We install data cabling in offices and equipment rooms. Our crews need a 24-port shielded Cat6 patch panel for 19-inch racks: fixed building cables end at its back, and patch cords plug in at its front.

1. Volume and price: 20,000 a year, at a factory cost of €45 or less each, with tooling written off over three years.
2. Rack: IEC 60297, 1U. The face is 482.6 x 43.65 mm, with slots for M6 screws on 465.1 x 31.75 mm. Nothing behind the ears may be wider than 450 mm. Total depth is 120 mm at most, the earth lead apart.
3. Mass: 2 kg at most, since one person holds it up while screwing it in.
4. Ports: RJ45 to IEC 60603-7, good for 750 insertions, with at least 0.98 N on each contact. A latched plug must bear a pull of 89 N.
5. Signal: Cat6, with near-end crosstalk loss of at least 54 dB at 100 MHz and 46 dB at 250 MHz. Each contact carries 1.5 A and warms by no more than 30 K.
6. Cables: four-pair, shielded, 5 to 7.5 mm across with the screen folded back. Wires are solid, 22 to 26 AWG (0.64 to 0.40 mm copper). Crews end them unstripped with the 110 or LSA punch-down tools they already carry. Allow for a blow of 150 N, with the panel on a bench.
7. Earth: all cable screens, plug screens and metalwork connect to an M6 stud on the rack's earth bar.
8. Cable weight: the 24 cables hang on the back with 50 N in all. The back may sag by 1 mm at most.
9. Access: the wiring is covered. One person opens and closes it with a screwdriver while the cables stay connected.
10. Surroundings: dry rooms, 0 to 60 °C. All moulded plastics are rated V-0.

The designer's answer:

**What the rack and the cables leave free**

The rack fixes the face, and 450 mm is the limit behind the ears. I make the body 440 mm wide. In one row at 15.75 mm pitch, 24 ports take 378 mm. The depth has to hold the jacks, 192 wire joints, the screen clamps and the cable ties.

The main loads are 89 N on a plug, 150 N down on a punch-down block, and 50 N of cable about 88 mm behind the face. The last gives 50 x 88 = 4.4 N·m, which must reach the rack ears.

**Three banks of eight**

Twenty-four separate jack modules would need 24 housings, 24 shells and 24 small boards. The price aim speaks against that. One board for all ports has the fewest pieces, but a single bad joint among 384 signal joints would hold up the whole panel.

I choose three boards, each with one eight-port jack body and one shield. The banks are 143.8 mm apart. Their windows leave 16 mm webs in the face, where one long opening would leave only a strip above and a strip below.

**Aisles for the cables**

Each port needs eight wire joints, which I split into two blocks of four. Sixteen blocks side by side in one rank would stand 7.9 mm apart. At 5.8 mm wide they would leave gaps of 2.1 mm, and no cable gets in there.

So the blocks stand in two ranks on the lines between the ports. Odd ports end in the rear rank and even ports in the front one. Every aisle is 15.75 - 5.8 = 9.95 mm wide and takes a 7.5 mm cable.

**A fork turned to the wire**

A fork set square across a 0.40 mm wire needs a slot narrower than the wire. In 0.6 mm strip that is a fragile punch. I turn the contact by 45 degrees instead. A 0.7 mm slot then leaves a way of 0.7 x cos 45° - 0.6 x sin 45° = 0.07 mm, so its edges cut the insulation and bite every wire from 0.40 to 0.64 mm.

The contact is tinned phosphor bronze. Its fork tapers from 2.9 to 2.3 mm across, so that the legs have room to spread in the block. The two contacts of a pair are parallel, and the next pair is turned by 90 degrees against crosstalk.

Eight bosses embossed in the tray and four standoffs bear each board, so the tool's blow passes into the tray and on to the bench.

**Holding the plug and touching its screen**

The jack body is PBT-GF30. A latched plug pulls on two shoulders, each 2.2 x 2 mm in shear: 89 / 8.8 = 10 MPa. Three posts, pressed into the board 31.5 mm apart, carry the pull on. From an end port, 55 mm off the middle, the nearest post takes up to 89 / 3 + 89 x 55 / 63 = 107 N, or 17 MPa over its 6.2 mm². The pull acts 14.3 mm above the board and tips the jack forward, so seven soldered shield legs hold down its rear.

The shield is 0.2 mm hard brass, nickel-plated. Two fingers per port press on the plug's shell.

The springs are phosphor bronze, 0.48 x 0.45 mm, gold-plated for 750 insertions. About 17 mm of this section has 10 milliohms, so 1.5 A makes 0.023 W.

**Crosstalk**

Short spring legs help, with tails 10.3 and 11.9 mm behind the face. The rest is left to a four-layer board, whose copper isn't drawn here: small plate capacitors on the inner layers oppose the coupling of plug and springs.

**One clamp for two cables**

A screw for each cable means 24 screws. A rocker with two arches needs 12. Its arches are 4 mm high, lower than the thinnest cable, so it rides on both screens and tilts to suit them. A thumb screw presses it down.

The screens lie on the tray's bare zinc. Plug screens reach the tray through the shield, the board's earth copper and the standoffs. A lead with an M6 ring goes on to the earth bar. Cover and face are coated, so they are masked where studs, rivets and screws bond them.

**A tray that reaches up to the face**

Riveted to the lower flange alone, the tray would put its 4.4 N·m into the flange's bend and twist the windowed face. I turn up the tray's sides and bolt them to two weld studs, 34 mm above the flange and close to the ears. Each stud then takes about 4,400 / 34 / 2 = 65 N.

Face and tray are 1.5 mm DC01 steel. Aluminium of that thickness has a third of the stiffness and would miss the sag limit. Steel of 2 mm for both would add about 0.3 kg and use up the whole mass limit.

Behind the boards the tray steps up to a shelf 11.7 mm above the panel's lower edge. The clamp screws reach 9.2 mm below the shelf's top, and at floor level they would stand in the unit below.

**A cover that leaves the cables alone**

A lid that lifts off can't be opened under another panel. This one slides out to the rear once two screws are undone. Its front edge runs under the face's top flange with 0.5 mm of play, and ramps on the tray's sides lift it in. Over the cables the rear wall ends 22 mm up, while the thickest cable reaches 19.2 mm. It carries nothing, so 1 mm steel is enough.

**Processes and bought parts**

At 20,000 a year the three large sheets pay for progressive dies. The face and cover are then powder-coated and the tray is zinc-plated. Each panel has 192 springs and 192 forks, 3.84 million of each a year. The springs are stamped and formed on slides, and the forks come from a progressive die. So do the shields and the clamps; the clamps are hardened after bending.

Jack bodies, blocks and the shrouds under the blocks are moulded. Blocks and shrouds are polycarbonate V-0.

Standoffs, rivets, studs, screws, nuts, washers and ring terminals are standard parts.

**Order of assembly**

1. Push the springs into the jack body from the front, slide on the shield and close it behind.
2. Press four contacts into each block.
3. Set jack, shroud and blocks on the board, wave-solder and test.
4. Weld the studs to the face and coat it. Press the standoffs into the tray.
5. Bolt the tray to the face, then rivet it from below. Slotted rivet holes let the studs' joint set the depth.
6. Lower the boards in behind the face's top flange, slide their jacks forward into the windows and screw them down.
7. Fit the clamps, the earth lead and the cover.

**Check against the brief**

- Price: not costed. Three banks instead of 24 modules, shared clamps and die-made sheets serve it. Brushing the burrs off the large sheets is bench work that counts against it. Parts, labour and tools must be costed before release.
- Rack and depth: met. The face and its slots have the sizes asked, with 440 mm of the 450 allowed behind the ears and 100 mm of 120 over the cover's screw heads.
- Mass: met, 1.7 kg of the 2 kg allowed.
- Contact force: to be tested; I estimate 1.2 to 2.1 N. The plug that bends the springs most, forced down onto the floor, brings them to about their proof stress of 700 MPa. If they take a set, they need a stronger alloy.
- Fit of IEC 60603-7 plugs, 750 insertions and the 89 N pull: to be tested.
- Crosstalk: missed on my estimate, with 51 dB at 100 MHz and 43 dB at 250 MHz. The capacitors must be trimmed on a network analyser before release. If that falls short, the springs need a crossover.
- 1.5 A: to be tested; I expect a rise of 16 K at worst.
- Cables: 5 to 7.5 mm fit. Over two of 7.5 mm the clamp's screw still reaches 5.7 mm below the shelf's top, right through its thread.
- Wires: to be tested over the whole range with both tools. The thickest wire sets the fork's legs slightly, which costs grip if a thin one follows. Should that fail the test, the slot must be cut deeper.
- Punch-down blow: to be tested. The board's free rear edge may dip by about 1.2 mm, and the tray's floor, which lies 1.5 mm above the panel's lower edge, can bend as well. If solder joints crack, the rear edge needs bosses too.
- Earth: the path is complete as far as the lead's M6 ring; its resistance is to be tested. The lead is drawn about 0.3 m long and must be matched to the earth bar's place, which I don't know yet. The springs stand 1.3 mm from the earthed window edge. That is ample as an air gap (0.51 mm is asked), though dirt must not bridge it. The 1.4 mm asked along surfaces doesn't apply there, since no plastic joins the two. Along the jack body the springs, at their foremost 2.6 mm behind the face, keep 2.6 - 0.2 = 2.4 mm from the back of the shield's 0.2 mm front wall.
- Sag: to be tested. I estimate 0.9 mm, which leaves little margin below 1 mm. Beyond that, the tray needs stiffening beads.
- Access: met, with two screws and a straight slide, only where the cables run straight back for the cover's 100 mm of travel. Cables that turn aside sooner get in its way. This stays open: the buyer must say whether the racks leave that run. If not, the cover's sides and tongues must end above the cables.
- Surroundings: met. The moulded plastics are V-0 grades. With the contacts' own warmth they see at most 60 + 30 = 90 °C, and polycarbonate, the softest, stays firm to about 120 °C.

design.py (build123d, millimetres) builds the pieces and their assembly, and ends with product, the parts list, where each made piece names the folder of its shop programs. Its other words: bodies: what moves as one, the first standing still; joins: how the copies of a body hold; joints: a tree, each at 0 in the pose drawn; after: joints that move first; flexible: thin and springy; stops: copies that meet at the end of a range; cables: drawn only; order: each copy with the way it comes from, and how far; show: about six seconds of the product at work; stands: false if it is held, hung or bolted down; mounted: what a wall, door or bench holds; set: formed after fitting; comes_out: pulls right out; carries: the load of its use; yearly: how many are made in a year; spec: the ratings, loads, sizes and flows of such a product; tools: tool points with their payload.

FILE: design.py
"""24-port Cat6 shielded patch panel, 19 inch, 1U. The front face is y = 0."""
from math import cos, radians, sin, tan

from build123d import *


# Front panel: IEC 60297, 19 inch, 1U
WIDTH, HEIGHT, DEPTH = 482.6, 43.65, 100
RACK_PITCH, RACK_SLOT, EAR_R = (465.1, 31.75), (10, 7), 3
FRONT_T, FRONT_R = 1.5, 0.8
FLANGE_W, FLANGE_D = 440, 17
CORNER_R = 2  # free corners of the flanges, the cover and the tray
EDGE_BREAK = 0.2  # cut edges of front, cover and tray: the die's roll on one side, the burr brushed off on the other, both as chamfers
RELIEF_W, RELIEF_D = 1.8, 2.5  # the reliefs reach past the bend
WINDOW, WINDOW_Z = (127.8, 13.8), 18.1
BANK_PITCH, PORT_PITCH = 143.8, 15.75
BANKS = [-BANK_PITCH, 0, BANK_PITCH]
PORTS = [(i - 3.5) * PORT_PITCH for i in range(8)]
COLUMNS = [(i - 4) * PORT_PITCH for i in range(9)]  # the lines between the ports
RIVETS = [(bank + x, 10) for bank in BANKS for x in (COLUMNS[1], COLUMNS[7])]
RIVET_D, RIVET_HOLE, RIVET_HEAD, RIVET_CONE = 3, 3.1, 6.1, 120  # ISO 15980 blind rivets, set from below

# Cover
COVER_W = 436
COVER_T, COVER_R = 1, 1
PLAY = 0.5  # room to slide, paint included
COVER_TOP, COVER_FOOT = HEIGHT - FRONT_T - PLAY, FRONT_T + PLAY
COVER_FRONT, COVER_BACK = 2.5, DEPTH - 2.4  # the screw heads stand behind it
NOTCH_Z, TONGUE_W, TONGUE_Z = 22, 14, 13.5  # cable notches in the rear wall
M3_HOLE, M3_PITCH, COVER_HOLE, COVER_SCREW_L = 3.4, 0.5, 4, 5

# Tray: floor, step and cable shelf; its sides are braces that carry the cables' weight to the studs
TRAY_T, TRAY_R, TRAY_FRONT = 1.5, 1.2, 2.5
TRAY_W = COVER_W - 2 * (COVER_T + PLAY)
SHELF_W = TRAY_W - 2 * (TRAY_T + TRAY_R)
SIDE_Z, STEP_Y, SHELF_Z = 20, 69, 11.7
SIDE_FRONT, SIDE_BACK = FRONT_T + TRAY_T + TRAY_R, STEP_Y - TRAY_T / 2 - TRAY_R
RAIL_Y, RAIL_Z = 24, COVER_TOP - COVER_T - 0.3  # the cover slides on the sides' tops and on a rest at each rear corner
REST_X, REST_Y, REST_R = 207.5, 81, 4
BRACE_W, BRACE_END, BRACE_HOLE, RIVET_SLOT = 9.6, 203, 5.2, 3.9  # the braces set the tray's depth, so its rivet holes are slots
STUD_X, STUD_Z, STUD_L = 208.5, RAIL_Z - BRACE_W / 2, 8  # two weld studs behind the face
STUDS = [(-STUD_X, STUD_Z), (STUD_X, STUD_Z)]
TAB_ROOT, TAB_NECK, TAB_END, TAB_STEM, TAB_HEAD, TAB_R = 85.5, 91, 95, 5.5, 10.5, 1
LUGS, LUG_W, LUG_Z, LUG_TOP = [-BANK_PITCH / 2, BANK_PITCH / 2], 12, 22, 28
LUG_BACK = COVER_BACK - COVER_T
CLAMPS, COLLAR_H = [(bank + x, 79) for bank in BANKS for x in COLUMNS[1::2]], 1.3
EARTH, EARTH_HOLE = (-209.5, 77), 4.5
STANDOFF_D, STANDOFF_H = 5.4, 5
BOSS_D, BOSS_H = 3.5, STANDOFF_H - TRAY_T

# Screen clamp: a rocker whose arches are lower than any cable. It rides on screens of 5 to 7.5, and a thumb screw presses it finger-tight
CLAMP_T, CLAMP_W, CLAMP_R, CLAMP_SCREW_L = 0.8, 10, 1.2, 10
ARCH_X, ARCH_TOP, ARCH_H, ARCH_R, ARCH_SLOPE, ARCH_END = 9, 5.2, 4, 3.2, 60, 1.4

# Board and shroud
BOARD_W, BOARD_FRONT, BOARD_BACK, BOARD_T, BOARD_R = 137, 2, 66, 1.6, 1
BOARD_Z = FRONT_T + STANDOFF_H + BOARD_T  # its top face, z = 0 of what stands on it
FIXINGS = [(x, y) for x in (-64, 64) for y in (21.2, 61.8)]
BOSSES = [(COLUMNS[0], 38), *[(x, 47) for x in PORTS[1::2]], *[(x, 21.5) for x in COLUMNS[2:7:2]]]  # embossed in the tray, they bear the punch-down blow
SPRING_HOLE, IDC_HOLE, LEG_HOLE, POST_HOLE = 0.9, 1.4, 1.9, 3
TAIL = 2.8  # length of solder tails, from the board's top
SHROUD_T, SHROUD_FRONT, SHROUD_PLAY, HEAD_ROOM = 1.2, 21, 0.2, 6.4

# Jack shield, hard temper
SHIELD_T, SHIELD_R, SHIELD_W, SHIELD_D = 0.2, 0.2, 127, 16.5
MOUTH_PLAY = 0.5  # the shield's openings stand back from the cavity's sides
FINGER_W, FINGER_ROOT, FINGER_GAP, CROWN_R = 2.4, 6.7, 0.4, 1
FINGER = [(FINGER_ROOT, SHIELD_T / 2), (6.1, SHIELD_T / 2), (5.62, 3.8), (6.1, 4.9)]  # its middle line; a plug presses the crown back by 0.3, at 1.7 N
LEG_W, END_LEG_Y, REAR_LEGS = 1.6, 4.2, COLUMNS[1:-1]  # the legs keep the jack from tipping

# Jack body: eight RJ45 ports to IEC 60603-7, latch up
JACK_FOOT, JACK_TOP, DRAFT = 3.5, 16.3, 0.5
CAVITY_W, CAVITY_H, FLOOR_Z = 11.9, 6.8, 5.9
ROOF_Z = FLOOR_Z + CAVITY_H
PORT_Z = FLOOR_Z + CAVITY_H / 2
LATCH_W, KEY_W, SHOULDER_Z = 6.3, 4.06, 14.3
CATCH_Y, STOP_Y, NOSE_Y = 2.4, 8.9, 11.3  # a plug goes 0.6 past its catch, so that the latch clicks
SILL_Y, SILL_Z, CHANNEL_W = 4, 4.5, 8.2
COMB_W, COMB_FOOT, COMB_Z, COMB_BAR = 0.6, 6.1, 8.8, 0.9
COMB_Y, COMB_SLANT = 12.9, 27  # the slots' ends follow the swing of the springs' tips
COMB_RIB = 0.8  # the comb's thin ribs stand no higher than the melt fills
KEEL_Y, KEEL_L, KEEL_Z, GROOVE_Z, GROOVE_W, GROOVE_MOUTH = 7.4, 5.7, 0.8, 1.3, 0.44, 0.66  # its grooves wedge the springs' legs
HEEL_STOP = 0.07  # a spring's heel meets the keel's underside so far ahead of its tail
JACK_WALL, POCKET_Z = 1.4, 4.9
POSTS, POST_D, POST_L = [(x, 12) for x in COLUMNS[2:7:2]], 3.1, 4  # they enter the board before the tails

# Jack springs, CuSn8 in spring temper R740 (proof stress 700 MPa). Their tips press on the comb's bar.
# Plugs from low to high limit meet 1.2 to 2.1 N, at 300 to 570 MPa in the fold.
PINS = {n: (4.5 - n) * 1.02 for n in range(1, 9)}
SPRING_W, SPRING_T, SPRING_R, SPRING_POINT = 0.48, 0.45, 0.9, 0.12
KNEE_Y, RISER_L, RISER_ANGLE, ARM_L, ARM_ANGLE, PRELOAD = 3.9, 4.1, 110, 10.7, 20, 3  # the riser keeps 1.3 from the window's edge
FOLD_W, FOLD_Y, FOLD_L = 0.62, 5.4, 1.9  # wider where it bends most: from FOLD_Y on the leg to FOLD_L along the arm, below the plug
BARB_W, BARB_L, BARB_AHEAD, NOTCH_W = 0.6, 0.6, 2, 0.56  # the barbs lodge in notches just ahead of each tail, so neighbours' are staggered
TAIL_Y = {1: 10.3, 0: 11.9}  # odd pins end short, even pins long; short legs keep crosstalk low

# Punch-down blocks for a 110 or LSA tool, and their spring-temper contacts for 22 to 26 AWG
WAYS = [(i - 1.5) * 3.81 for i in range(4)]
WAY_ANGLES = [45, 45, -45, -45]  # one pair is turned against the next
RANKS = [49.8, 32.8]  # odd ports behind, even ports in front
BLOCKS = [(x, RANKS[i % 2]) for i in range(8) for x in COLUMNS[i:i + 2]]
BLOCK_W, BLOCK_L, BLOCK_H, BLOCK_FLOOR = 5.8, 16.6, 17, 2.2
FOOT_W, FOOT_L, FOOT_H = 3.8, 14.6, SHROUD_T + SHROUD_PLAY  # the shroud lies under the ledge round the foot
POCKET, POCKET_FLAT, WIRE_SLOT, WIRE_Z, WIRE_LEAD, TAIL_HOLE = 2.8, 0.45, 1, 11, 0.8, 1
RIB_GAP, RIB_T = 0.7, 0.8  # ribs at both ends of a wire slot pinch insulation of 0.8 and more
IDC_T, IDC_W, IDC_TOP, IDC_TAIL_W, IDC_BARB_W, IDC_BARB_Z = 0.6, 2.9, 14.2, 0.88, 3.25, 3.2
FORK, FORK_TOP, FORK_END, FORK_MOUTH = 0.7, 13, 6.8, 1.8  # turned by 45 degrees, its edges leave 0.07 for a wire of 0.4 to 0.64, which its short legs strip and grip by their own spring
FORK_TIPS = 2.3  # the legs taper to this width, so that they have room to spread in the pocket

# Earth lead
WASHER_T, RING_T, BARREL_D, LEAD_D = 0.5, 0.8, 4, 3
RINGS = {4: (4.3, 8, 12), 6: (6.5, 11, 16)}  # DIN 46234: hole, ring, length from the hole
RING_Z, LEAD_END = SHELF_Z + WASHER_T, (90, 84)  # stowed under the shelf; in use it is screwed to the rack's earth bar

# Solder holes of one board
SPRING_TAILS = [(port + x, TAIL_Y[n % 2]) for port in PORTS for n, x in PINS.items()]
IDC_TAILS = [(x, y + way) for x, y in BLOCKS for way in WAYS]
LEGS = [(side * (SHIELD_W - SHIELD_T) / 2, END_LEG_Y) for side in (-1, 1)] + [(x, SHIELD_D - SHIELD_T / 2) for x in REAR_LEGS]

UP, DOWN = (Align.CENTER, Align.CENTER, Align.MIN), (Align.CENTER, Align.CENTER, Align.MAX)
BACK, BACK_UP = (Align.CENTER, Align.MIN), (Align.CENTER, Align.MIN, Align.MIN)


def allowance(angle, r, t):
    """Flat length of a bend."""
    return radians(abs(angle)) * (r + k_factor(r, t) * t)


def k_factor(r, t):
    return 0.38 if r <= t else 0.43 if r <= 3 * t else 0.5


def outline(corners):
    """A face from corners (x, y) or (x, y, radius)."""
    with BuildSketch(mode=Mode.PRIVATE) as face:
        Polygon(*[c[:2] for c in corners], align=None)
        for x, y, r in (c for c in corners if len(c) == 3):
            fillet(face.vertices().sort_by_distance((x, y, 0))[0], r)
    return face.sketch


def strip(points, t, r):
    """The section of a bent sheet, from its middle line and inside radii."""
    radii = r if isinstance(r, list) else [r] * (len(points) - 2)
    with BuildSketch(mode=Mode.PRIVATE) as section:
        with BuildLine():
            FilletPolyline(*points, radius=[radius + t / 2 for radius in radii])
        trace(line_width=t)
    return section.sketch


def onward(point, length, angle):
    return point[0] + length * cos(radians(angle)), point[1] + length * sin(radians(angle))


def both_sides(half):
    """Corners of the right half, continued round the left."""
    return half + [(-x, *rest) for x, *rest in reversed(half) if x]


def cut_edges(sheet, t):
    """The square edges along both sides of a sheet, without those that cross its thickness."""
    normals = {}
    for face in sheet.faces():
        for edge in face.edges():
            normals.setdefault(edge, []).append(face.normal_at(edge @ 0.5))
    return [edge for edge, n in normals.items() if abs(n[0].dot(n[-1])) < 0.1 and abs(edge.length - t) > 0.001]


def make_front_panel():
    mid = FRONT_T / 2
    with BuildPart() as panel:
        with BuildSketch(Plane.YZ):
            add(strip([(FLANGE_D, mid), (mid, mid), (mid, HEIGHT - mid), (FLANGE_D, HEIGHT - mid)], FRONT_T, FRONT_R))
        extrude(amount=FLANGE_W / 2, both=True)
        fillet(panel.edges().filter_by(Axis.Z).group_by(Axis.Y)[-1], CORNER_R)
        chamfer(cut_edges(panel.part, FRONT_T), EDGE_BREAK)
        face = Plane.XZ.shift_origin((0, 0, HEIGHT / 2))
        with BuildSketch(face):  # rack ears
            RectangleRounded(WIDTH, HEIGHT, EAR_R)
            with GridLocations(0, HEIGHT, 1, 2):
                Rectangle(FLANGE_W, 2 * (FRONT_T + FRONT_R), mode=Mode.SUBTRACT)
            with GridLocations(FLANGE_W + RELIEF_W, HEIGHT, 2, 2):
                SlotOverall(2 * RELIEF_D, RELIEF_W, rotation=90, mode=Mode.SUBTRACT)
            with GridLocations(*RACK_PITCH, 2, 2):
                SlotOverall(*RACK_SLOT, mode=Mode.SUBTRACT)
        extrude(amount=-FRONT_T)
        with BuildSketch(Plane.XZ), Locations([(x, WINDOW_Z) for x in BANKS]):
            Rectangle(*WINDOW)
        extrude(amount=-FRONT_T, mode=Mode.SUBTRACT)
        chamfer([e for e in cut_edges(panel.part, FRONT_T) if abs(abs(e.center().X) - FLANGE_W / 2) > 2 * RELIEF_W], EDGE_BREAK)  # no finger enters the reliefs
        with Locations([Pos(x, y) * Rot(X=180) for x, y in RIVETS]):
            CounterSinkHole(RIVET_HOLE / 2, RIVET_HEAD / 2, FRONT_T, counter_sink_angle=RIVET_CONE)
    return panel.part


def rear_wall(top):
    """Corners of the cover's rear wall, from left to right."""
    edge = COVER_W / 2 - COVER_T - COVER_R
    tongues = [(x + dx * TONGUE_W / 2, z, CORNER_R) for x in LUGS for dx, z in ((-1, NOTCH_Z), (-1, TONGUE_Z), (1, TONGUE_Z), (1, NOTCH_Z))]
    return [(-edge, top), (-edge, NOTCH_Z, CORNER_R), *tongues, (edge, NOTCH_Z, CORNER_R), (edge, top)]


def make_cover():
    x, y, z = (COVER_W - COVER_T) / 2, COVER_BACK - COVER_T / 2, COVER_TOP - COVER_T / 2
    bend = COVER_T + COVER_R
    with BuildPart() as cover:
        with BuildSketch(Plane.YZ):  # top and rear wall
            add(strip([(COVER_FRONT, z), (y, z), (y, TONGUE_Z)], COVER_T, COVER_R))
        extrude(amount=COVER_W / 2, both=True)
        with BuildSketch(Plane.XZ):
            add(outline(rear_wall(COVER_TOP)))
            with Locations([(lug, LUG_Z) for lug in LUGS]):
                Circle(COVER_HOLE / 2, mode=Mode.SUBTRACT)
        extrude(amount=DEPTH, dir=(0, 1, 0), mode=Mode.INTERSECT)
        chamfer(cut_edges(cover.part, COVER_T), EDGE_BREAK)
        with BuildPart() as sides:
            with BuildSketch(Plane.XZ.offset(-COVER_FRONT)):
                add(strip([(-x, COVER_FOOT), (-x, z), (x, z), (x, COVER_FOOT)], COVER_T, COVER_R))
            extrude(amount=COVER_BACK - bend - COVER_FRONT, dir=(0, 1, 0))
            fillet(sides.edges().filter_by(Axis.X).group_by(Axis.Z)[0], CORNER_R)
            chamfer(cut_edges(sides.part, COVER_T), EDGE_BREAK)
    return cover.part


def tie_tab(x):
    """Corners of a T-tab for a cable tie, from left to right."""
    half = [(TAB_STEM / 2, TAB_ROOT), (TAB_STEM / 2, TAB_NECK), (TAB_HEAD / 2, TAB_NECK), (TAB_HEAD / 2, TAB_END)]
    return [(x - dx, y, TAB_R) for dx, y in half] + [(x + dx, y, TAB_R) for dx, y in reversed(half)]


def side_slope():
    """Corners (y, z) of the tray's side, from the rear: a ramp that lifts the cover's front edge between the flanges."""
    return [(SIDE_BACK, SIDE_Z, CORNER_R), (RAIL_Y, RAIL_Z, REST_R)]


def make_tray():
    mid = TRAY_T / 2
    floor, shelf, side, lug = FRONT_T + mid, SHELF_Z - mid, TRAY_W / 2 - mid, LUG_BACK - mid
    with BuildPart() as tray:
        with BuildSketch(Plane.XY.offset(STUD_Z)):  # braces, which lie against the panel's back
            add(strip([(side, FLANGE_D), (side, FRONT_T + mid), (BRACE_END, FRONT_T + mid)], TRAY_T, TRAY_R))
            mirror(about=Plane.YZ)
        extrude(amount=BRACE_W / 2, both=True)
        with BuildSketch(Plane.XZ), Locations(STUDS):
            Circle(BRACE_HOLE / 2)
        extrude(amount=SIDE_FRONT, dir=(0, 1, 0), mode=Mode.SUBTRACT)
        with BuildSketch([Plane.YZ.offset(x) for x in LUGS]):  # lugs for the cover screws
            add(strip([(TAB_ROOT - 1, shelf), (lug, shelf), (lug, LUG_TOP)], TRAY_T, TRAY_R))
        extrude(amount=LUG_W / 2, both=True)
        fillet(tray.edges().filter_by(Axis.Y).filter_by(lambda e: e.length < 2 * TRAY_T), CORNER_R)
        with BuildSketch(Plane.XZ.offset(-REST_Y)):  # rear rests, which hold the cover's holes at the lugs' threads
            add(strip([(REST_X, shelf), (side, shelf), (side, RAIL_Z)], TRAY_T, TRAY_R))
            mirror(about=Plane.YZ)
        extrude(amount=TAB_END - REST_Y, dir=(0, 1, 0))
        fillet(tray.edges().filter_by(Axis.X).group_by(Axis.Z)[-1].filter_by_position(Axis.Y, REST_Y, TAB_END), REST_R)
        chamfer(cut_edges(tray.part, TRAY_T), EDGE_BREAK)
        with BuildPart() as base:  # floor, step and shelf with its tie tabs
            with BuildSketch(Plane.YZ):
                add(strip([(TRAY_FRONT, floor), (STEP_Y, floor), (STEP_Y, shelf), (TAB_ROOT, shelf)], TRAY_T, TRAY_R))
            extrude(amount=SHELF_W / 2, both=True)
            with BuildSketch(Plane.XY.offset(SHELF_Z)), Locations([(bank + x, 0) for bank in BANKS for x in PORTS]):
                add(outline([(-PORT_PITCH / 2, TAB_ROOT - 1), (-PORT_PITCH / 2, TAB_ROOT), *tie_tab(0), (PORT_PITCH / 2, TAB_ROOT), (PORT_PITCH / 2, TAB_ROOT - 1)]))
            extrude(amount=TRAY_T, dir=(0, 0, -1))
            chamfer(cut_edges(base.part, TRAY_T), EDGE_BREAK)
        with BuildPart() as sides:  # they guide the cover
            with BuildSketch(Plane.XZ.offset(-SIDE_FRONT)):
                add(strip([(-side, SHELF_Z), (-side, floor), (side, floor), (side, SHELF_Z)], TRAY_T, TRAY_R))
            extrude(amount=SIDE_BACK - SIDE_FRONT, dir=(0, 1, 0))
            with BuildSketch([Plane.YZ.offset(x) for x in (-side, side)]):
                add(outline([(SIDE_FRONT, SHELF_Z), (SIDE_BACK, SHELF_Z), *side_slope(), (SIDE_FRONT, RAIL_Z)]))
            extrude(amount=mid, both=True)
            chamfer(cut_edges(sides.part, TRAY_T), EDGE_BREAK)
        with Locations([Pos(x, y, SHELF_Z) * Rot(X=180) for x, y in CLAMPS] + [Pos(x, LUG_BACK, LUG_Z) * Rot(X=90) for x in LUGS]):
            Cylinder((3 + TRAY_T) / 2, TRAY_T + COLLAR_H, align=UP)  # collars, tapped M3
            Cylinder(3 / 2, TRAY_T + COLLAR_H, align=UP, mode=Mode.SUBTRACT)
        with Locations(EARTH):
            Hole(EARTH_HOLE / 2)
        for z, mode in ((FRONT_T + TRAY_T, Mode.ADD), (FRONT_T, Mode.SUBTRACT)):
            with Locations([(bank + x, y, z) for bank in BANKS for x, y in BOSSES]):
                Cone(BOSS_D / 2 + BOSS_H, BOSS_D / 2, BOSS_H, align=UP, mode=mode)
        with Locations([(bank + x, y) for bank in BANKS for x, y in FIXINGS]):
            Hole(STANDOFF_D / 2)
        with BuildSketch(), Locations(RIVETS):
            SlotOverall(RIVET_SLOT, RIVET_HOLE, rotation=90)
        extrude(amount=SHELF_Z, mode=Mode.SUBTRACT)
    return tray.part


def clamp_line():
    """Middle line and inside radii of the right arch, from the screw outward."""
    foot, top, slope = CLAMP_T / 2, ARCH_H + CLAMP_T / 2, tan(radians(ARCH_SLOPE))
    inner, outer = ARCH_X - ARCH_TOP / 2, ARCH_X + ARCH_TOP / 2
    return [(0, foot), (inner - ARCH_H / slope, foot), (inner, top), (outer, top), (outer + (top - ARCH_END) / slope, ARCH_END)], [CLAMP_R, ARCH_R, ARCH_R]


def make_screen_clamp():
    points, radii = clamp_line()
    with BuildPart() as clamp:
        with BuildSketch(Plane.XZ):
            add(strip(points, CLAMP_T, radii))
            mirror(about=Plane.YZ)
        extrude(amount=CLAMP_W / 2, both=True)
        Hole(M3_HOLE / 2)
    return clamp.part


def tip_room(inset):
    """Corners (y, z) of the room for the springs' tips: in the comb's slots, or inset to its ribs."""
    slant, top = radians(COMB_SLANT), COMB_Z - inset
    end = lambda z: (COMB_Y + (COMB_Z - z) * tan(slant) - inset / cos(slant), z)
    return [(NOSE_Y, COMB_FOOT), end(COMB_FOOT), end(top), (NOSE_Y, top)]

def plug_room():
    """The hollow of one port that opens to the front."""
    face = Plane((0, SHIELD_T, PORT_Z), x_dir=(1, 0, 0), z_dir=(0, 1, 0))
    with BuildPart(mode=Mode.PRIVATE) as room:
        with BuildSketch(face):
            Rectangle(CAVITY_W + 0.15, CAVITY_H + 0.15)  # drafted down to size at the stop
        extrude(amount=STOP_Y - SHIELD_T, taper=DRAFT)
        with BuildSketch(face):  # recesses for the shield's fingers
            Rectangle(2 * (FINGER_ROOT + FINGER_GAP), FINGER_W + 2 * FINGER_GAP)
        extrude(amount=FINGER[-1][1] + FINGER_GAP, taper=DRAFT)
        with Locations((0, SHIELD_T, PORT_Z)):  # the latch passes under the two shoulders
            Box(LATCH_W, CATCH_Y + 0.1 - SHIELD_T, SHOULDER_Z - PORT_Z, align=BACK_UP)
        with BuildSketch(face):  # channel for the springs' arms; the plug rides on the ledges beside it
            Rectangle(CHANNEL_W + 0.2, PORT_Z - SILL_Z, align=BACK)
        extrude(amount=STOP_Y - SHIELD_T, taper=DRAFT)
        with Locations((0, STOP_Y, SILL_Z + 0.1)):  # room for the plug's nose, between the two stops
            Box(CHANNEL_W, NOSE_Y - STOP_Y, ROOF_Z - SILL_Z - 0.1, align=BACK_UP)
        with BuildSketch([Plane.YZ.offset(x) for x in PINS.values()]):  # the back wall is a comb; the springs' tips reach 1.2 under its bar
            add(outline(tip_room(0)))
            with Locations((NOSE_Y, COMB_Z + COMB_BAR)):
                Rectangle(COMB_RIB, ROOF_Z - COMB_Z - COMB_BAR, align=Align.MIN)
        extrude(amount=COMB_W / 2, both=True)
        with BuildSketch(Plane.YZ):
            add(outline(tip_room(COMB_RIB)))
        extrude(amount=PINS[1], both=True)
    return room.part

def make_jack_body():
    back, top = SHIELD_D - SHIELD_T, Plane.XY.offset(JACK_TOP)
    with BuildPart() as port:  # all that is hollow in one port
        add(plug_room())
        with Locations((0, 0, JACK_FOOT)):  # the springs fold round the floor's edge; the shield closes this gap
            Box(CHANNEL_W, SILL_Y, FLOOR_Z - JACK_FOOT, align=BACK_UP)
        for n, x in PINS.items():  # grooves, whose ends stop the springs' heels, and notches for the barbs
            with Locations((x, KEEL_Y)):
                Box(GROOVE_W, TAIL_Y[n % 2] - HEEL_STOP - KEEL_Y, GROOVE_Z, align=BACK_UP)
            with Locations((x, TAIL_Y[n % 2] - BARB_AHEAD)):
                Box(NOTCH_W, BARB_L, GROOVE_Z, align=BACK_UP)
        with BuildSketch(), Locations([(x, KEEL_Y) for x in PINS.values()]):  # their flared mouths
            add(outline(both_sides([(GROOVE_MOUTH / 2, 0), (GROOVE_W / 2, 0.3)])))
        extrude(amount=GROOVE_Z)
        with Locations((0, 0, SHOULDER_Z)):  # slot for the latch's lever
            Box(KEY_W, STOP_Y, JACK_TOP - SHOULDER_Z, align=BACK_UP)
        with BuildSketch(top), Locations((0, CATCH_Y)):  # the latch springs up behind the shoulders
            Rectangle(LATCH_W + 0.1, NOSE_Y - CATCH_Y, align=BACK)
        extrude(amount=ROOF_Z - 0.1 - JACK_TOP, taper=DRAFT)
        with BuildSketch(top), Locations((0, back - JACK_WALL)):  # coring behind the comb
            Rectangle(CHANNEL_W, JACK_WALL, align=(Align.CENTER, Align.MAX))
        extrude(amount=COMB_Z + JACK_WALL - JACK_TOP, taper=DRAFT)
    with BuildPart() as body:
        with BuildSketch(Plane.XY.offset(JACK_FOOT)):
            Rectangle(SHIELD_W - 2 * SHIELD_T, 2 * back)
        extrude(amount=JACK_TOP - JACK_FOOT, taper=DRAFT)
        split(bisect_by=Plane.XZ.offset(-SHIELD_T), keep=Keep.BOTTOM)
        chamfer(body.edges().group_by(Axis.Z)[-1], SHIELD_R)
        with Locations([(x, KEEL_Y, KEEL_Z) for x in PORTS]):  # keels
            Box(CHANNEL_W + 2 * JACK_WALL, KEEL_L, JACK_FOOT - KEEL_Z, align=BACK_UP)
        with Locations([(x, 0) for x in PORTS]):
            add(port.part, mode=Mode.SUBTRACT)
        for y, z in ((SHIELD_T, ROOF_Z + JACK_WALL), (STOP_Y, POCKET_Z)):
            with BuildSketch(top):  # coring between the ports
                with Locations([(x, y + JACK_WALL) for x in COLUMNS]):
                    Rectangle(PORT_PITCH - CHANNEL_W - 2 * JACK_WALL, back - y - 2 * JACK_WALL, align=BACK)
                Rectangle(SHIELD_W - 2 * (SHIELD_T + JACK_WALL), back, align=BACK, mode=Mode.INTERSECT)
            extrude(amount=z - JACK_TOP, taper=DRAFT, mode=Mode.SUBTRACT)
        with BuildSketch(Plane.XY.offset(JACK_FOOT)), Locations([(x, BOARD_FRONT + 1) for x in COLUMNS[1:-1]]):  # feet
            Rectangle(JACK_WALL, NOSE_Y, align=BACK)
        extrude(amount=-JACK_FOOT, taper=DRAFT)
        with Locations(POSTS):
            Cone(POST_D / 2 + 0.1, POST_D / 2 + 0.2, JACK_FOOT, align=UP)
        with BuildSketch(), Locations(POSTS):  # posts, whose corners crush in the board's holes and take the plug's push and pull
            RegularPolygon(POST_D / 2, 6, rotation=90)
        extrude(amount=-POST_L)
        chamfer(body.edges().group_by(Axis.Z)[0], 0.5)
    return body.part


def shield_mouth(top, tip=FINGER_ROOT):
    """Corners (x, z) of a port's opening in the shield, up to top; the fingers reach in to tip."""
    side, latch, key = (w / 2 + MOUTH_PLAY for w in (CAVITY_W, LATCH_W, KEY_W - 0.2))
    low, high, shoulder = FLOOR_Z - 0.4, ROOF_Z + 0.3, SHOULDER_Z + 0.4
    root, notch = FINGER_ROOT + FINGER_GAP, FINGER_W / 2 + FINGER_GAP
    return both_sides([(side, low), (side, PORT_Z - notch), (root, PORT_Z - notch), (root, PORT_Z - FINGER_W / 2),
                       (tip, PORT_Z - FINGER_W / 2), (tip, PORT_Z + FINGER_W / 2), (root, PORT_Z + FINGER_W / 2),
                       (root, PORT_Z + notch), (side, PORT_Z + notch), (side, high), (latch, high), (latch, shoulder), (key, shoulder), (key, top)])


def make_jack_shield(closed=True):
    """Its rear wall stands straight out until the body is in."""
    mid, bend = SHIELD_T / 2, SHIELD_T + SHIELD_R
    x, z = SHIELD_W / 2 - mid, JACK_TOP + mid
    with BuildPart() as finger:  # rubs the plug's shell
        with BuildSketch(Plane.XY.offset(PORT_Z)):
            add(strip(FINGER, SHIELD_T, [SHIELD_R, CROWN_R]))
        extrude(amount=FINGER_W / 2, both=True)
        mirror(about=Plane.YZ)
    flat_back = SHIELD_D - bend + allowance(90, SHIELD_R, SHIELD_T) + JACK_TOP - SHIELD_R
    rear = lambda end: [(SHIELD_D - mid, z), (SHIELD_D - mid, end)] if closed else [(flat_back - end, z)]
    with BuildPart() as shield:
        with BuildSketch(Plane.YZ):  # front, top and rear
            add(strip([(mid, JACK_FOOT), (mid, z), *rear(JACK_FOOT)], SHIELD_T, SHIELD_R))
        extrude(amount=SHIELD_W / 2 - bend, both=True)
        with BuildSketch([Plane.YZ.offset(leg) for leg in REAR_LEGS]):
            add(strip([(mid, JACK_FOOT), (mid, z), *rear(-TAIL)], SHIELD_T, SHIELD_R))
        extrude(amount=LEG_W / 2, both=True)
        for y, foot, length in ((SHIELD_D / 2, JACK_FOOT, SHIELD_D - 2 * bend), (END_LEG_Y, -TAIL, LEG_W)):  # ends, each with a leg
            with BuildSketch(Plane.XZ.offset(-y)):
                add(strip([(-x, foot), (-x, z), (x, z), (x, foot)], SHIELD_T, SHIELD_R))
            extrude(amount=length / 2, both=True)
        with BuildSketch(Plane.XZ), Locations([(port, 0) for port in PORTS]):  # latch slots run through the bend
            add(outline(shield_mouth(z + mid)))
        extrude(amount=bend + FINGER_GAP, dir=(0, 1, 0), mode=Mode.SUBTRACT)
        with Locations([(port, 0) for port in PORTS]):
            add(finger.part)
    return shield.part


def spring_line(tail_y):
    """Middle line of a jack spring, from its tail by heel, knee and fold to its tip; and the part of it that is wide."""
    leg = GROOVE_Z - SPRING_T / 2
    knee = (KNEE_Y, leg)
    fold = onward(knee, RISER_L, RISER_ANGLE)
    return ([(tail_y, -TAIL), (tail_y, leg), knee, fold, onward(fold, ARM_L, ARM_ANGLE)],
            [(FOLD_Y, leg), knee, fold, onward(fold, FOLD_L, ARM_ANGLE)])


def make_jack_spring(tail_y):
    line, wide = spring_line(tail_y)
    with BuildPart() as spring:
        with BuildSketch(Plane.YZ):
            add(strip(line, SPRING_T, SPRING_R))
        extrude(amount=SPRING_W / 2, both=True)
        for end in (line[0], line[-1]):  # both ends are pointed, to find hole and comb
            chamfer(spring.edges().sort_by(lambda e: (e.center() - (0, *end)).length).filter_by(Axis.X, reverse=True)[:2], SPRING_POINT)
        with BuildSketch(Plane.YZ):
            add(strip(wide, SPRING_T, SPRING_R))
        extrude(amount=FOLD_W / 2, both=True)
        with BuildSketch(Plane.XY.offset(GROOVE_Z)), Locations((0, tail_y - BARB_AHEAD)):  # the barbs' ramps lead as the spring is pushed in from the front
            add(outline(both_sides([(BARB_W / 2, 0), (SPRING_W / 2, BARB_L)])))
        extrude(amount=SPRING_T, dir=(0, 0, -1))
    return spring.part


def make_idc_block():
    with BuildPart() as block:
        Box(FOOT_W, FOOT_L, FOOT_H, align=UP)
        with BuildSketch(Plane.XY.offset(FOOT_H)):
            RectangleRounded(BLOCK_W, BLOCK_L, 0.5)
        extrude(amount=BLOCK_H - FOOT_H, taper=DRAFT)
        with BuildSketch(Plane.XY.offset(BLOCK_H)) as pockets:  # a contact's barbs bite two of each pocket's corner flats
            with Locations([(0, y) for y in WAYS]):
                Rectangle(POCKET, POCKET)
            chamfer(pockets.vertices(), POCKET_FLAT)
        extrude(amount=BLOCK_FLOOR - BLOCK_H, taper=DRAFT, mode=Mode.SUBTRACT)
        for gap, reach in ((RIB_GAP, BLOCK_W), (WIRE_SLOT, BLOCK_W / 2 - RIB_T)):  # wire slots; their ribs hold a wire that is laid in
            with BuildSketch(Plane.YZ), Locations([(y, 0) for y in WAYS]):
                add(outline(both_sides([(gap / 2 - 0.04, WIRE_Z), (gap / 2, BLOCK_H - 2 * WIRE_LEAD), (WIRE_SLOT / 2 + WIRE_LEAD, BLOCK_H)])))
            extrude(amount=reach, both=True, mode=Mode.SUBTRACT)
        with Locations([(0, y) for y in WAYS]):
            Hole(TAIL_HOLE / 2)
    return block.part


def idc_outside():
    """Corners of the contact's right edge, from the tail up."""
    tail, leg = IDC_TAIL_W / 2, IDC_W / 2
    return [(tail / 2, -TAIL), (tail, 0.5 - TAIL), (tail, BLOCK_FLOOR), (leg, BLOCK_FLOOR),
            (IDC_BARB_W / 2, IDC_BARB_Z), (leg, IDC_BARB_Z), (leg, FORK_END), (FORK_TIPS / 2, IDC_TOP)]


def idc_fork():
    """Corners of the fork's right edge, from the bevelled mouth down to the slot's end."""
    return [(FORK_MOUTH / 2, IDC_TOP), (FORK / 2, FORK_TOP), (FORK / 2, FORK_END, 0.3)]


def make_idc_contact():
    with BuildPart() as contact:
        with BuildSketch(Plane.XZ):
            add(outline(both_sides(idc_outside() + idc_fork())))
        extrude(amount=IDC_T / 2, both=True)
    return contact.part


def make_board():
    with BuildPart() as board:
        with BuildSketch():
            with Locations((0, BOARD_FRONT)):
                RectangleRounded(BOARD_W, BOARD_BACK - BOARD_FRONT, BOARD_R, align=BACK)
            for places, d in ((FIXINGS, M3_HOLE), (POSTS, POST_HOLE), (LEGS, LEG_HOLE), (SPRING_TAILS, SPRING_HOLE), (IDC_TAILS, IDC_HOLE)):
                with Locations(places):
                    Circle(d / 2, mode=Mode.SUBTRACT)
        extrude(amount=BOARD_T)
    return board.part


def make_shroud():
    with BuildPart() as shroud:
        with BuildSketch():
            with Locations((0, SHROUD_FRONT)):
                RectangleRounded(BOARD_W, BOARD_BACK - SHROUD_FRONT, BOARD_R, align=BACK)
            with Locations(BLOCKS):
                Rectangle(FOOT_W + 2 * SHROUD_PLAY, FOOT_L + 2 * SHROUD_PLAY, mode=Mode.SUBTRACT)
            with Locations(FIXINGS):  # the screws bear on the board's earth pads, not on plastic
                Circle(HEAD_ROOM / 2, mode=Mode.SUBTRACT)
        extrude(amount=SHROUD_T)
    return shroud.part


def make_screw(d, length):
    """ISO 7045 pan head."""
    head_d, head_h = {3: (5.6, 2.4), 4: (8, 3.1)}[d]
    with BuildPart() as screw:
        Cylinder(head_d / 2, head_h, align=UP)
        fillet(screw.edges().sort_by(Axis.Z)[-1], head_h / 2)
        Cylinder(d / 2, length, align=DOWN)
        with Locations((0, 0, head_h)), PolarLocations(0, 2, angular_range=180):
            Box(d, d / 4, head_h / 2, align=DOWN, mode=Mode.SUBTRACT)
    return screw.part


def make_thumb_screw():  # DIN 464 M3, without its knurl
    with BuildPart() as screw:
        Cylinder(3 / 2, CLAMP_SCREW_L, align=DOWN)
        Cylinder(6 / 2, 5, align=UP)
        with Locations((0, 0, 5)):
            Cylinder(12 / 2, 2.5, align=UP)
    return screw.part


def make_tube(bore, d, height):
    """A clinch standoff without its head, or a washer without its teeth"""
    with BuildPart() as tube:
        Cylinder(d / 2, height, align=UP)
        Hole(bore / 2)
    return tube.part


def make_lock_nut(d):
    """ISO 10511, with a nylon insert."""
    flats, body, height = {3: (5.5, 2.4, 4), 4: (7, 3.2, 5)}[d]
    with BuildPart() as nut:
        with BuildSketch():
            RegularPolygon(flats / 2, 6, major_radius=False)
        extrude(amount=body)
        Cylinder(flats / 2 - 0.2, height, align=UP)
        Hole(d / 2)
    return nut.part


def make_weld_stud():  # ISO 13918 PT M3
    with BuildPart() as stud:
        Cylinder(4.5 / 2, 0.8, align=UP)
        Cylinder(3 / 2, STUD_L, align=UP)
    return stud.part


def make_rivet():  # as set, flush below
    grip, r, head, tail = FRONT_T + TRAY_T, RIVET_D / 2, RIVET_HEAD / 2, 0.75 * RIVET_D
    with BuildPart() as rivet:
        with BuildSketch(Plane.XZ):
            add(outline([(0, 0), (head, 0), (r, (head - r) / tan(radians(RIVET_CONE / 2))), (r, grip), (tail, grip), (tail, grip + tail, 1), (0, grip + tail)]))
        revolve()
        Cylinder(0.6 * r, grip, align=UP, mode=Mode.SUBTRACT)  # the mandrel has broken off
    return rivet.part


def make_ring_terminal(size):
    hole, ring, length = RINGS[size]
    with BuildPart() as terminal:
        with BuildSketch():
            Circle(ring / 2)
            Rectangle(BARREL_D - 1, length - 4, align=BACK)
            Circle(hole / 2, mode=Mode.SUBTRACT)
        extrude(amount=RING_T)
        with BuildSketch(Plane.XZ.offset(-length)), Locations((0, BARREL_D / 2)):
            Circle(BARREL_D / 2)
            Circle(BARREL_D / 2 - RING_T, mode=Mode.SUBTRACT)
        extrude(amount=5)
    return terminal.part


if __name__ == "__main__":
    board, shroud, body, shield = make_board(), make_shroud(), make_jack_body(), make_jack_shield()
    short, long = make_jack_spring(TAIL_Y[1]), make_jack_spring(TAIL_Y[0])
    block, contact, clamp = make_idc_block(), make_idc_contact(), make_screen_clamp()
    standoff, rivet, m3x5, m3x6 = make_tube(3, STANDOFF_D, STANDOFF_H), make_rivet(), make_screw(3, COVER_SCREW_L), make_screw(3, 6)
    thumb_screw = make_thumb_screw()
    decks, studs = [Pos(x, 0, BOARD_Z) for x in BANKS], [Pos(x, FRONT_T, z) * Rot(X=-90) for x, z in STUDS]
    assembly = Compound(children=[
        Pos(0, 0, 0) * make_front_panel(),  # Front panel-1
        Pos(0, 0, 0) * make_tray(),  # Tray-1
        Pos(0, 0, 0) * make_cover(),  # Cover-1
        *[Pos(x, y) * rivet for x, y in RIVETS],  # Rivet
        *[stud * make_weld_stud() for stud in studs],  # Weld stud
        *[stud * Pos(Z=TRAY_T) * make_tube(3.2, 7, WASHER_T) for stud in studs],  # Brace washer
        *[stud * Pos(Z=TRAY_T + WASHER_T) * make_lock_nut(3) for stud in studs],  # Brace nut
        *[Pos(bank + x, y, FRONT_T) * standoff for bank in BANKS for x, y in FIXINGS],  # Standoff
        *[deck * Pos(Z=-BOARD_T) * board for deck in decks],  # Board
        *[deck * body for deck in decks],  # Jack body
        *[deck * shield for deck in decks],  # Jack shield
        *[deck * Pos(x, 0) * short for deck in decks for x, _ in SPRING_TAILS[::2]],  # Short jack spring
        *[deck * Pos(x, 0) * long for deck in decks for x, _ in SPRING_TAILS[1::2]],  # Long jack spring
        *[deck * Pos(x, y) * block for deck in decks for x, y in BLOCKS],  # IDC block
        *[deck * Pos(x, y) * Rot(Z=WAY_ANGLES[i % 4]) * contact for deck in decks for i, (x, y) in enumerate(IDC_TAILS)],  # IDC contact
        *[deck * shroud for deck in decks],  # Shroud
        *[deck * Pos(x, y) * m3x6 for deck in decks for x, y in FIXINGS],  # Board screw
        *[Pos(x, y, SHELF_Z) * clamp for x, y in CLAMPS],  # Screen clamp
        *[Pos(x, y, SHELF_Z + CLAMP_T) * thumb_screw for x, y in CLAMPS],  # Clamp screw
        Pos(*EARTH, SHELF_Z) * make_tube(4.3, 8, WASHER_T),  # Toothed washer-1
        Pos(*EARTH, RING_Z) * make_ring_terminal(4),  # Earth terminal-1
        Pos(*EARTH, RING_Z + RING_T) * make_screw(4, 10),  # Earth screw-1
        Pos(*EARTH, SHELF_Z - TRAY_T) * Rot(X=180) * make_lock_nut(4),  # Earth nut-1
        Pos(*LEAD_END) * Rot(Z=90) * make_ring_terminal(6),  # Rack terminal-1
        *[Pos(x, COVER_BACK, LUG_Z) * Rot(X=-90) * m3x5 for x in LUGS],  # Cover screw
    ])


def copies(name, count, lot=0):
    """Names of the lot-th run of count copies."""
    return [f"{name}-{lot * count + i + 1}" for i in range(count)]


def springs(bank):
    return copies("Short jack spring", 32, bank) + copies("Long jack spring", 32, bank)


def module_joins(b):
    board, body, shield = f"Board-{b + 1}", f"Jack body-{b + 1}", f"Jack shield-{b + 1}"
    return [[shield, body, "crimp"],  # its rear wall is folded down behind the body, not squeezed onto it
            [body, board, "press"],
            *[[spring, body, "press"] for spring in springs(b)],
            *[[tail, board, "solder"] for tail in [shield, *springs(b), *copies("IDC contact", 64, b)]]]


def module_steps(b):
    above, blocks = {"from": [0, 0, 1], "travel": 20}, copies("IDC block", 16, b)
    return [{"group": f"jack {b + 1}", "steps": [
                {"put": [f"Jack body-{b + 1}"]},
                {"put": springs(b), "from": [0, -1, 0], "travel": 15},  # the tool holds their tips down under the comb's bar
                {"put": [f"Jack shield-{b + 1}"], "from": [0, -1, 0], "travel": 35}]},  # with its rear wall still open
            *[{"group": f"loaded {block}", "steps": [{"put": [block]}, {"put": copies("IDC contact", 4, 16 * b + n), **above}]}
              for n, block in enumerate(blocks)],
            {"group": f"module {b + 1}", "steps": [
                {"put": [f"Board-{b + 1}"]},
                {"put": [f"@jack {b + 1}"], **above},
                {"put": [f"Shroud-{b + 1}"], **above},
                {"put": [f"@loaded {block}" for block in blocks], **above}]}]


UNDONE = 360 * COVER_SCREW_L / M3_PITCH  # there a cover screw is out, and is laid aside before the cover is drawn off
product = {
    "name": "24-port Cat6 shielded patch panel",
    "yearly": 20000,

    "pieces": {
        "Front panel": {"folder": "front_panel", "material": "steel DC01", "finish": "black paint"},
        "Tray": {"folder": "tray", "material": "steel DC01", "finish": "zinc steel"},
        "Cover": {"folder": "cover", "material": "steel DC01", "finish": "black paint"},
        "Board": {"folder": "board", "material": "FR4", "finish": "green plastic"},
        "Jack body": {"folder": "jack_body", "material": "PBT-GF30 V0", "finish": "black plastic"},
        "Jack shield": {"folder": "jack_shield", "material": "brass C260", "finish": "nickel", "set": True, "flexible": True},  # only its fingers spring
        "Short jack spring": {"folder": "short_spring", "material": "phosphor bronze", "finish": "gold", "flexible": True},
        "Long jack spring": {"folder": "long_spring", "material": "phosphor bronze", "finish": "gold", "flexible": True},
        "IDC block": {"folder": "idc_block", "material": "PC V0", "finish": "white plastic"},
        "IDC contact": {"folder": "idc_contact", "material": "phosphor bronze", "finish": "tin"},
        "Shroud": {"folder": "shroud", "material": "PC V0", "finish": "white plastic"},
        "Screen clamp": {"folder": "screen_clamp", "material": "steel C45", "finish": "zinc steel"},
        "Rivet": {"bought": "countersunk blind rivet ISO 15980 3 x 6", "material": "cold-heading steel C10C", "finish": "zinc steel", "grams": 0.4, "set": True},
        "Weld stud": {"bought": "weld stud ISO 13918 PT M3 x 8", "material": "mild steel S235", "finish": "copper", "grams": 0.5,
                      "threads": [{"male": True, "d": 3, "pitch": M3_PITCH, "from": [0, 0, TRAY_T], "to": [0, 0, STUD_L]}]},
        "Brace washer": {"bought": "ISO7089 M3"},
        "Brace nut": {"bought": "ISO10511 M3"},
        "Standoff": {"bought": "self-clinching standoff M3 x 5, heavy wall", "material": "free-cutting steel 11SMnPb30", "finish": "zinc steel", "grams": 0.7,
                     "threads": [{"male": False, "d": 3, "pitch": M3_PITCH, "from": [0, 0, STANDOFF_H], "to": [0, 0, 0]}]},
        "Board screw": {"bought": "ISO7045 M3x6"},
        "Clamp screw": {"bought": "knurled thumb screw DIN 464 M3 x 10", "material": "free-cutting steel 11SMnPb30", "finish": "zinc steel", "grams": 3.8,
                        "threads": [{"male": True, "d": 3, "pitch": M3_PITCH, "from": [0, 0, 0], "to": [0, 0, -CLAMP_SCREW_L]}]},
        "Cover screw": {"bought": "ISO7045 M3x5"},
        "Earth screw": {"bought": "ISO7045 M4x10"},
        "Earth nut": {"bought": "ISO10511 M4"},
        "Toothed washer": {"bought": "toothed lock washer DIN 6797 A 4.3", "material": "spring steel", "finish": "zinc steel", "grams": 0.1},
        "Earth terminal": {"bought": "ring terminal DIN 46234 4-2.5", "material": "copper", "finish": "tin", "grams": 0.7},
        "Rack terminal": {"bought": "ring terminal DIN 46234 6-2.5", "material": "copper", "finish": "tin", "grams": 1.1},
    },
    "bodies": {"frame": ["Front panel-1"], "cover": ["Cover-1"], "left screw": ["Cover screw-1"], "right screw": ["Cover screw-2"]},
    "joins": [*[[rivet, "Tray-1", "stake"] for rivet in copies("Rivet", len(RIVETS))],
              *[[stud, "Front panel-1", "weld"] for stud in copies("Weld stud", 2)],
              *[[standoff, "Tray-1", "press"] for standoff in copies("Standoff", 12)],
              *[[contact, f"IDC block-{n + 1}", "press"] for n in range(48) for contact in copies("IDC contact", 4, n)],
              *[join for b in range(3) for join in module_joins(b)]],

    "joints": [{"name": "cover", "type": "slide", "on": "frame", "moves": "cover", "at": [0, COVER_BACK, LUG_Z], "axis": [0, 1, 0],
                "range": [0, DEPTH], "comes_out": True, "after": {"left screw": UNDONE, "right screw": UNDONE}},
               *[{"name": name, "type": "screw", "on": "frame", "moves": name, "at": [x, COVER_BACK, LUG_Z], "axis": [0, 1, 0],
                  "pitch": M3_PITCH, "range": [0, UNDONE], "comes_out": True} for name, x in zip(("left screw", "right screw"), LUGS)]],
    "stops": [{"joint": "cover", "at": 0, "between": ["Cover-1", "Tray-1"]}],
    "cables": [{"d": LEAD_D, "finish": "#9ab520 plastic", "through": [  # earth lead, 1.5 mm2, green and yellow
        ["frame", [EARTH[0], EARTH[1] + RINGS[4][2], RING_Z + BARREL_D / 2], [0, 1, 0]],
        ["frame", [EARTH[0] + 15, DEPTH + 10, SHELF_Z / 2], [1, 0, -0.2]],
        ["frame", [EARTH[0] + 70, LEAD_END[1], BARREL_D / 2], [1, 0, 0]],
        ["frame", [LEAD_END[0] - RINGS[6][2], LEAD_END[1], BARREL_D / 2], [1, 0, 0]]]}],
    "order": [*[step for b in range(3) for step in module_steps(b)],
              {"group": "front", "steps": [{"put": ["Front panel-1"]}, {"put": copies("Weld stud", 2), "from": [0, 1, 0], "travel": 20}]},  # then coated
              {"put": ["Tray-1"]},
              {"put": copies("Standoff", 12), "from": [0, 0, -1], "travel": 12},
              {"put": ["@front"], "from": [0, -1, 0], "travel": 30},
              *[{"put": copies(name, 2), "from": [0, 1, 0], "travel": 100} for name in ("Brace washer", "Brace nut")],
              {"put": copies("Rivet", len(RIVETS)), "from": [0, 0, -1], "travel": 10},
              *[{"put": [f"@module {b + 1}"], "path": [[0, 1.6, 0], [0, 0, 5.6], [0, 18, 3], [0, 0, 40]]} for b in range(3)],
              {"put": copies("Board screw", 12), "from": [0, 0, 1], "travel": 45},
              {"put": copies("Screen clamp", 12), "from": [0, 0, 1], "travel": 35},
              {"put": copies("Clamp screw", 12), "from": [0, 0, 1], "travel": 40},
              *[{"put": [name], "from": [0, 0, 1], "travel": 40} for name in ("Toothed washer-1", "Earth terminal-1", "Earth screw-1")],
              {"put": ["Earth nut-1"], "from": [0, 0, -1], "travel": 15},
              {"put": ["Rack terminal-1"], "from": [0, 1, 0], "travel": 30},
              {"put": ["Cover-1"], "from": [0, 1, 0], "travel": DEPTH},
              {"put": copies("Cover screw", 2), "from": [0, 1, 0], "travel": 10}],
    "show": [{"move": {"left screw": UNDONE, "right screw": UNDONE}, "seconds": 1},
             {"move": {"cover": DEPTH}, "seconds": 2},
             {"move": {"cover": 0}, "seconds": 2},
             {"move": {"left screw": 0, "right screw": 0}, "seconds": 1}],
    "stands": False,
    "mounted": ["Front panel-1"],  # by four M6 screws and cage nuts, which come loose with the cable ties and are not drawn
    "carries": [{"on": ["Tray-1"], "newtons": 50}],  # 24 cables hang on the shelf
    "spec": {"size": [WIDTH, DEPTH, HEIGHT], "grams": 1700, "watts": 0,
             "mates": [["Front panel-1", "rack 19 1U"], *[[body, "RJ45 jack"] for body in copies("Jack body", 3)]],
             "swap": {"pull": [0, -1, 0], "grip": "Front panel-1", "tools": True},
             "amps": {"Short jack spring-1": 1.5, "Long jack spring-1": 1.5, "IDC contact-1": 1.5},  # the same on all 192 ways
             "loads": [{"on": "Jack body-1", "newtons": 89, "way": [0, -1, 0],  # a latched plug pulls on its two shoulders
                        "at": [BANKS[0] + PORTS[0], CATCH_Y, BOARD_Z + SHOULDER_Z]},
                       *[{"on": f"IDC block-{n}", "newtons": 150, "way": [0, 0, -1]} for n in (6, 16)]]},  # the punch-down tool's blow; a bench bears it, not the rack ears
}
